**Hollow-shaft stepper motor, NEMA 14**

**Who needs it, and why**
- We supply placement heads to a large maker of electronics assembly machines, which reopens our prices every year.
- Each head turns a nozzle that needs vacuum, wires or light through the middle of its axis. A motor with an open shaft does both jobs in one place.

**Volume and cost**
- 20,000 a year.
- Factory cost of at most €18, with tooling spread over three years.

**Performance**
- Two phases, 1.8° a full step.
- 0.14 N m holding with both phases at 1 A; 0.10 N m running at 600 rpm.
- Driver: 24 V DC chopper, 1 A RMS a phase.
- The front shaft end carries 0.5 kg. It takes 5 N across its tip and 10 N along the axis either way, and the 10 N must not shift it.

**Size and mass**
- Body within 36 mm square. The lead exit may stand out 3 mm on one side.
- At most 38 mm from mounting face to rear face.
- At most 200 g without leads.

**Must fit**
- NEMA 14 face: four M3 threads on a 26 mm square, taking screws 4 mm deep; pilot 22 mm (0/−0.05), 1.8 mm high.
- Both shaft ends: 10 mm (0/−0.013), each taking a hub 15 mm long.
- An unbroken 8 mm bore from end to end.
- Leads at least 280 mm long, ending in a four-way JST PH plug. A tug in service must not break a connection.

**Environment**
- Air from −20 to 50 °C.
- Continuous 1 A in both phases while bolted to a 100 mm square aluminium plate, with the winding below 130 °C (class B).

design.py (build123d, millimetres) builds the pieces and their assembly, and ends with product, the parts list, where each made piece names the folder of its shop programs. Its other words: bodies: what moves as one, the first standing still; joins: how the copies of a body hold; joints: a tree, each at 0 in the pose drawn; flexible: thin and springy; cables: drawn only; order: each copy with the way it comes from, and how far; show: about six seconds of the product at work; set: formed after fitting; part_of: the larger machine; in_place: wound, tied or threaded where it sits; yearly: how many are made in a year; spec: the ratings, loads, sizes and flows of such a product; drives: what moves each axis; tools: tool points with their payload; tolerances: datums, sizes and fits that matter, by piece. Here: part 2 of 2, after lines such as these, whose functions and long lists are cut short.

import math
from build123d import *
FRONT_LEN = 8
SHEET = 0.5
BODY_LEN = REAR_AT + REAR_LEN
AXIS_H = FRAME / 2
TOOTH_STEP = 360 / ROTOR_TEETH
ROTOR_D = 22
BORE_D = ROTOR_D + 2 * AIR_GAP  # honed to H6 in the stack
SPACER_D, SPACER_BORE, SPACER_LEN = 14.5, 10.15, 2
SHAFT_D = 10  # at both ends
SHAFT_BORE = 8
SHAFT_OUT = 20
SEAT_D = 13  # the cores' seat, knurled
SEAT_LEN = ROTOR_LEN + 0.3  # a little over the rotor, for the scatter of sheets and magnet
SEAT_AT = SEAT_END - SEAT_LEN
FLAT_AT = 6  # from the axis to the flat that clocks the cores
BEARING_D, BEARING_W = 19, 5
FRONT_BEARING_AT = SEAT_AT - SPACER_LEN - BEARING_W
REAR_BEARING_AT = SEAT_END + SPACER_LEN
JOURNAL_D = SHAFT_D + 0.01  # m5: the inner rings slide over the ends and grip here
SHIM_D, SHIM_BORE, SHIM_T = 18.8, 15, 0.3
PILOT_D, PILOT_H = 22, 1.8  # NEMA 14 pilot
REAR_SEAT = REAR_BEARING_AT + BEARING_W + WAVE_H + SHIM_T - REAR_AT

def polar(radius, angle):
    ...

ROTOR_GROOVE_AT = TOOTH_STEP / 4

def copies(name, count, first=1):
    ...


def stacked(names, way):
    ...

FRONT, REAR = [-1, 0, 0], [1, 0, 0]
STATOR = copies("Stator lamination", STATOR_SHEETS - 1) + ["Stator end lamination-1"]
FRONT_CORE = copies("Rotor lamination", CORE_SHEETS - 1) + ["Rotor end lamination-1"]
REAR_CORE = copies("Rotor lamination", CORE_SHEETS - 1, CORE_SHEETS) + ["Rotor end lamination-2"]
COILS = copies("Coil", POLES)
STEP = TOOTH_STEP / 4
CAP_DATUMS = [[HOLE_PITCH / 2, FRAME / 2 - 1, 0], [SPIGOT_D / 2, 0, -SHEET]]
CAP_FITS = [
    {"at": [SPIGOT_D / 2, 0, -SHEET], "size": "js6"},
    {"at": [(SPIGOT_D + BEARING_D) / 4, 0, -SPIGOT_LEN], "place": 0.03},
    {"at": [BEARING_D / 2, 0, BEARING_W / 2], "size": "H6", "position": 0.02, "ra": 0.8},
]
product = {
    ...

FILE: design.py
    "order": [
        # the leads are passed through the grommet, soldered on and laced down before the board goes on the stator
        {"group": "lead set", "steps": [
            {"put": ["Connection board-1"]},
            *[{"put": [tie], "in_place": "tied"} for tie in copies("Lead tie", 2)],
            {"put": ["Grommet-1"], "from": [0, 1, 0], "travel": 8},
        ]},
        {"group": "stator", "steps": [
            *stacked(STATOR, REAR),
            {"put": ["Front insulator-1"], "from": FRONT, "travel": 12},
            {"put": ["Rear insulator-1"], "from": REAR, "travel": 12},
            {"put": COILS[1::2], "in_place": "wound"},
            {"put": COILS[::2], "in_place": "wound"},
            # once the board is staked, the winding ends are laid into its notches and soldered on top; then the stator is varnished
            {"put": ["@lead set"], "from": REAR, "travel": 8},
        ]},
        {"group": "front core", "steps": stacked(FRONT_CORE, FRONT)},
        {"group": "rear core", "steps": stacked(REAR_CORE, REAR)},
        {"group": "rotor", "steps": [
            {"put": ["Hollow shaft-1"]},
            # each core is pressed on from its own end, over fresh knurl: the rear one flush with the shoulder, the front one up to the magnet
            {"put": ["@rear core"], "from": REAR, "travel": 40},
            {"put": ["Ring magnet-1"], "from": FRONT, "travel": 42},
            {"put": ["@front core"], "from": FRONT, "travel": 38},
            # the rotor is ground true to its journals here, before the bearings go on
            {"put": ["Spacer-1"], "from": FRONT, "travel": 32},
            {"put": ["Bearing inner ring-1", "Bearing outer ring-1"], "from": FRONT, "travel": 32},
            {"put": ["Spacer-2"], "from": REAR, "travel": 34},
            {"put": ["Bearing inner ring-2", "Bearing outer ring-2"], "from": REAR, "travel": 32},
        ]},
        {"put": ["Rear cap-1"]},
        {"put": ["Insulating film-1"], "from": FRONT, "travel": 12},
        {"put": ["Shim-1"], "from": FRONT, "travel": 12},
        {"put": ["Wave washer-1"], "from": FRONT, "travel": 12},
        {"put": ["@stator"], "from": FRONT, "travel": 15},
        # the rotor isn't magnetised yet; its shaft runs in the rear cap's hole 10 mm before its lead-in meets the stator
        {"put": ["@rotor"], "from": FRONT, "travel": 55},
        {"put": ["Front cap-1"], "from": FRONT, "travel": 32},
        {"put": copies("Tie screw", 4), "from": REAR, "travel": 32},
        # screwed in until the wave washer is flat, then turned back 95 degrees, which leaves the end float
        {"put": ["Front ring-1"], "from": FRONT, "travel": 25},
        {"put": ["Plug-1"], "from": [0, 0, 1], "travel": 15},
    ],
    "show": [
        *[{"move": {"rotor": STEP * k}, "seconds": 0.2} for k in range(1, 5)],
        {"move": {"rotor": 90}, "seconds": 0.8},
        {"move": {"rotor": 810}, "seconds": 2.6, "steady": True},
        {"move": {"rotor": 0}, "seconds": 2},
    ],
    # Off centre at the worst: spigot in the bore 0.015, seat to spigot 0.010, ring in its seat 0.011 and 0.007 more when hot,
    # the bearing's run-out 0.008 and play 0.010, the rotor's run-out 0.005. That is 0.066 of the 0.076 that the largest bore leaves.
    # Along the axis at the worst: at its stop the rotor is 0.29 nearer the rear spigot, of 0.4; at rest 0.72 nearer the front one, of 0.8.
    "tolerances": {
        "Front cap": {"general": "ISO 2768-mK", "datums": CAP_DATUMS, "features": [
            *CAP_FITS,
            {"at": [PILOT_D / 2, 0, FRONT_LEN + PILOT_H / 2], "size": [-0.05, 0], "position": 0.05}]},
        "Rear cap": {"general": "ISO 2768-mK", "datums": CAP_DATUMS, "features": [*CAP_FITS, {"at": [SHIM_BORE / 2, 0, REAR_SEAT], "place": 0.03}]},
        # the stack is 16 within 0.25, a core 5 within 0.1, the magnet 2 within 0.05
        **{sheet: {"features": [{"at": [*polar(BORE_D / 2, TOOTH_STEP / 2), SHEET / 2], "size": "H6"}]} for sheet in ("Stator lamination", "Stator end lamination")},
        # ground on the shaft, within 0.01 of run-out to its journals
        **{sheet: {"features": [{"at": [*polar(ROTOR_D / 2, -ROTOR_GROOVE_AT), SHEET / 5], "size": "h6", "position": 0.01}]} for sheet in ("Rotor lamination", "Rotor end lamination")},
        "Spacer": {"datums": [[SEAT_D / 2, 0, 0]], "features": [{"at": [SEAT_D / 2, 0, SPACER_LEN], "place": 0.07}]},
        "Hollow shaft": {"general": "ISO 2768-mK", "features": [
            *[{"at": [JOURNAL_D / 2, 0, z + BEARING_W / 2], "size": "js5", "ra": 0.4} for z in (FRONT_BEARING_AT, REAR_BEARING_AT)],
            *[{"at": [SHAFT_D / 2, 0, z], "size": [-0.013, 0]} for z in (-SHAFT_OUT / 2, BODY_LEN + SHAFT_OUT / 2)],
            {"at": [FLAT_AT, 0, SEAT_AT + SEAT_LEN / 2], "place": 0.02},
            {"at": [SHAFT_BORE / 2, 0, 0], "size": [0, 0.2]}]},
    },
    "spec": {
        "grams": 180,
        "volts": 3.6, "watts": 7.2,  # across the four coils of a phase; both phases at 1 A, with the flange bolted to metal that takes the heat
        "rpm": 600, "celsius": [-20, 50],  # the air round it; the winding is of class B, 130 C
        "mates": [["Front cap-1", "NEMA 14"]],
        "loads": [{"on": "Hollow shaft-1", "newtons": 5, "way": [0, 0, -1], "at": [-SHAFT_OUT, 0, AXIS_H]}, {"on": "Hollow shaft-1", "newtons": 10, "way": REAR, "at": [-SHAFT_OUT, 0, AXIS_H]},
                  {"joint": "rotor", "newton_metres": 0.14}],
    },
}
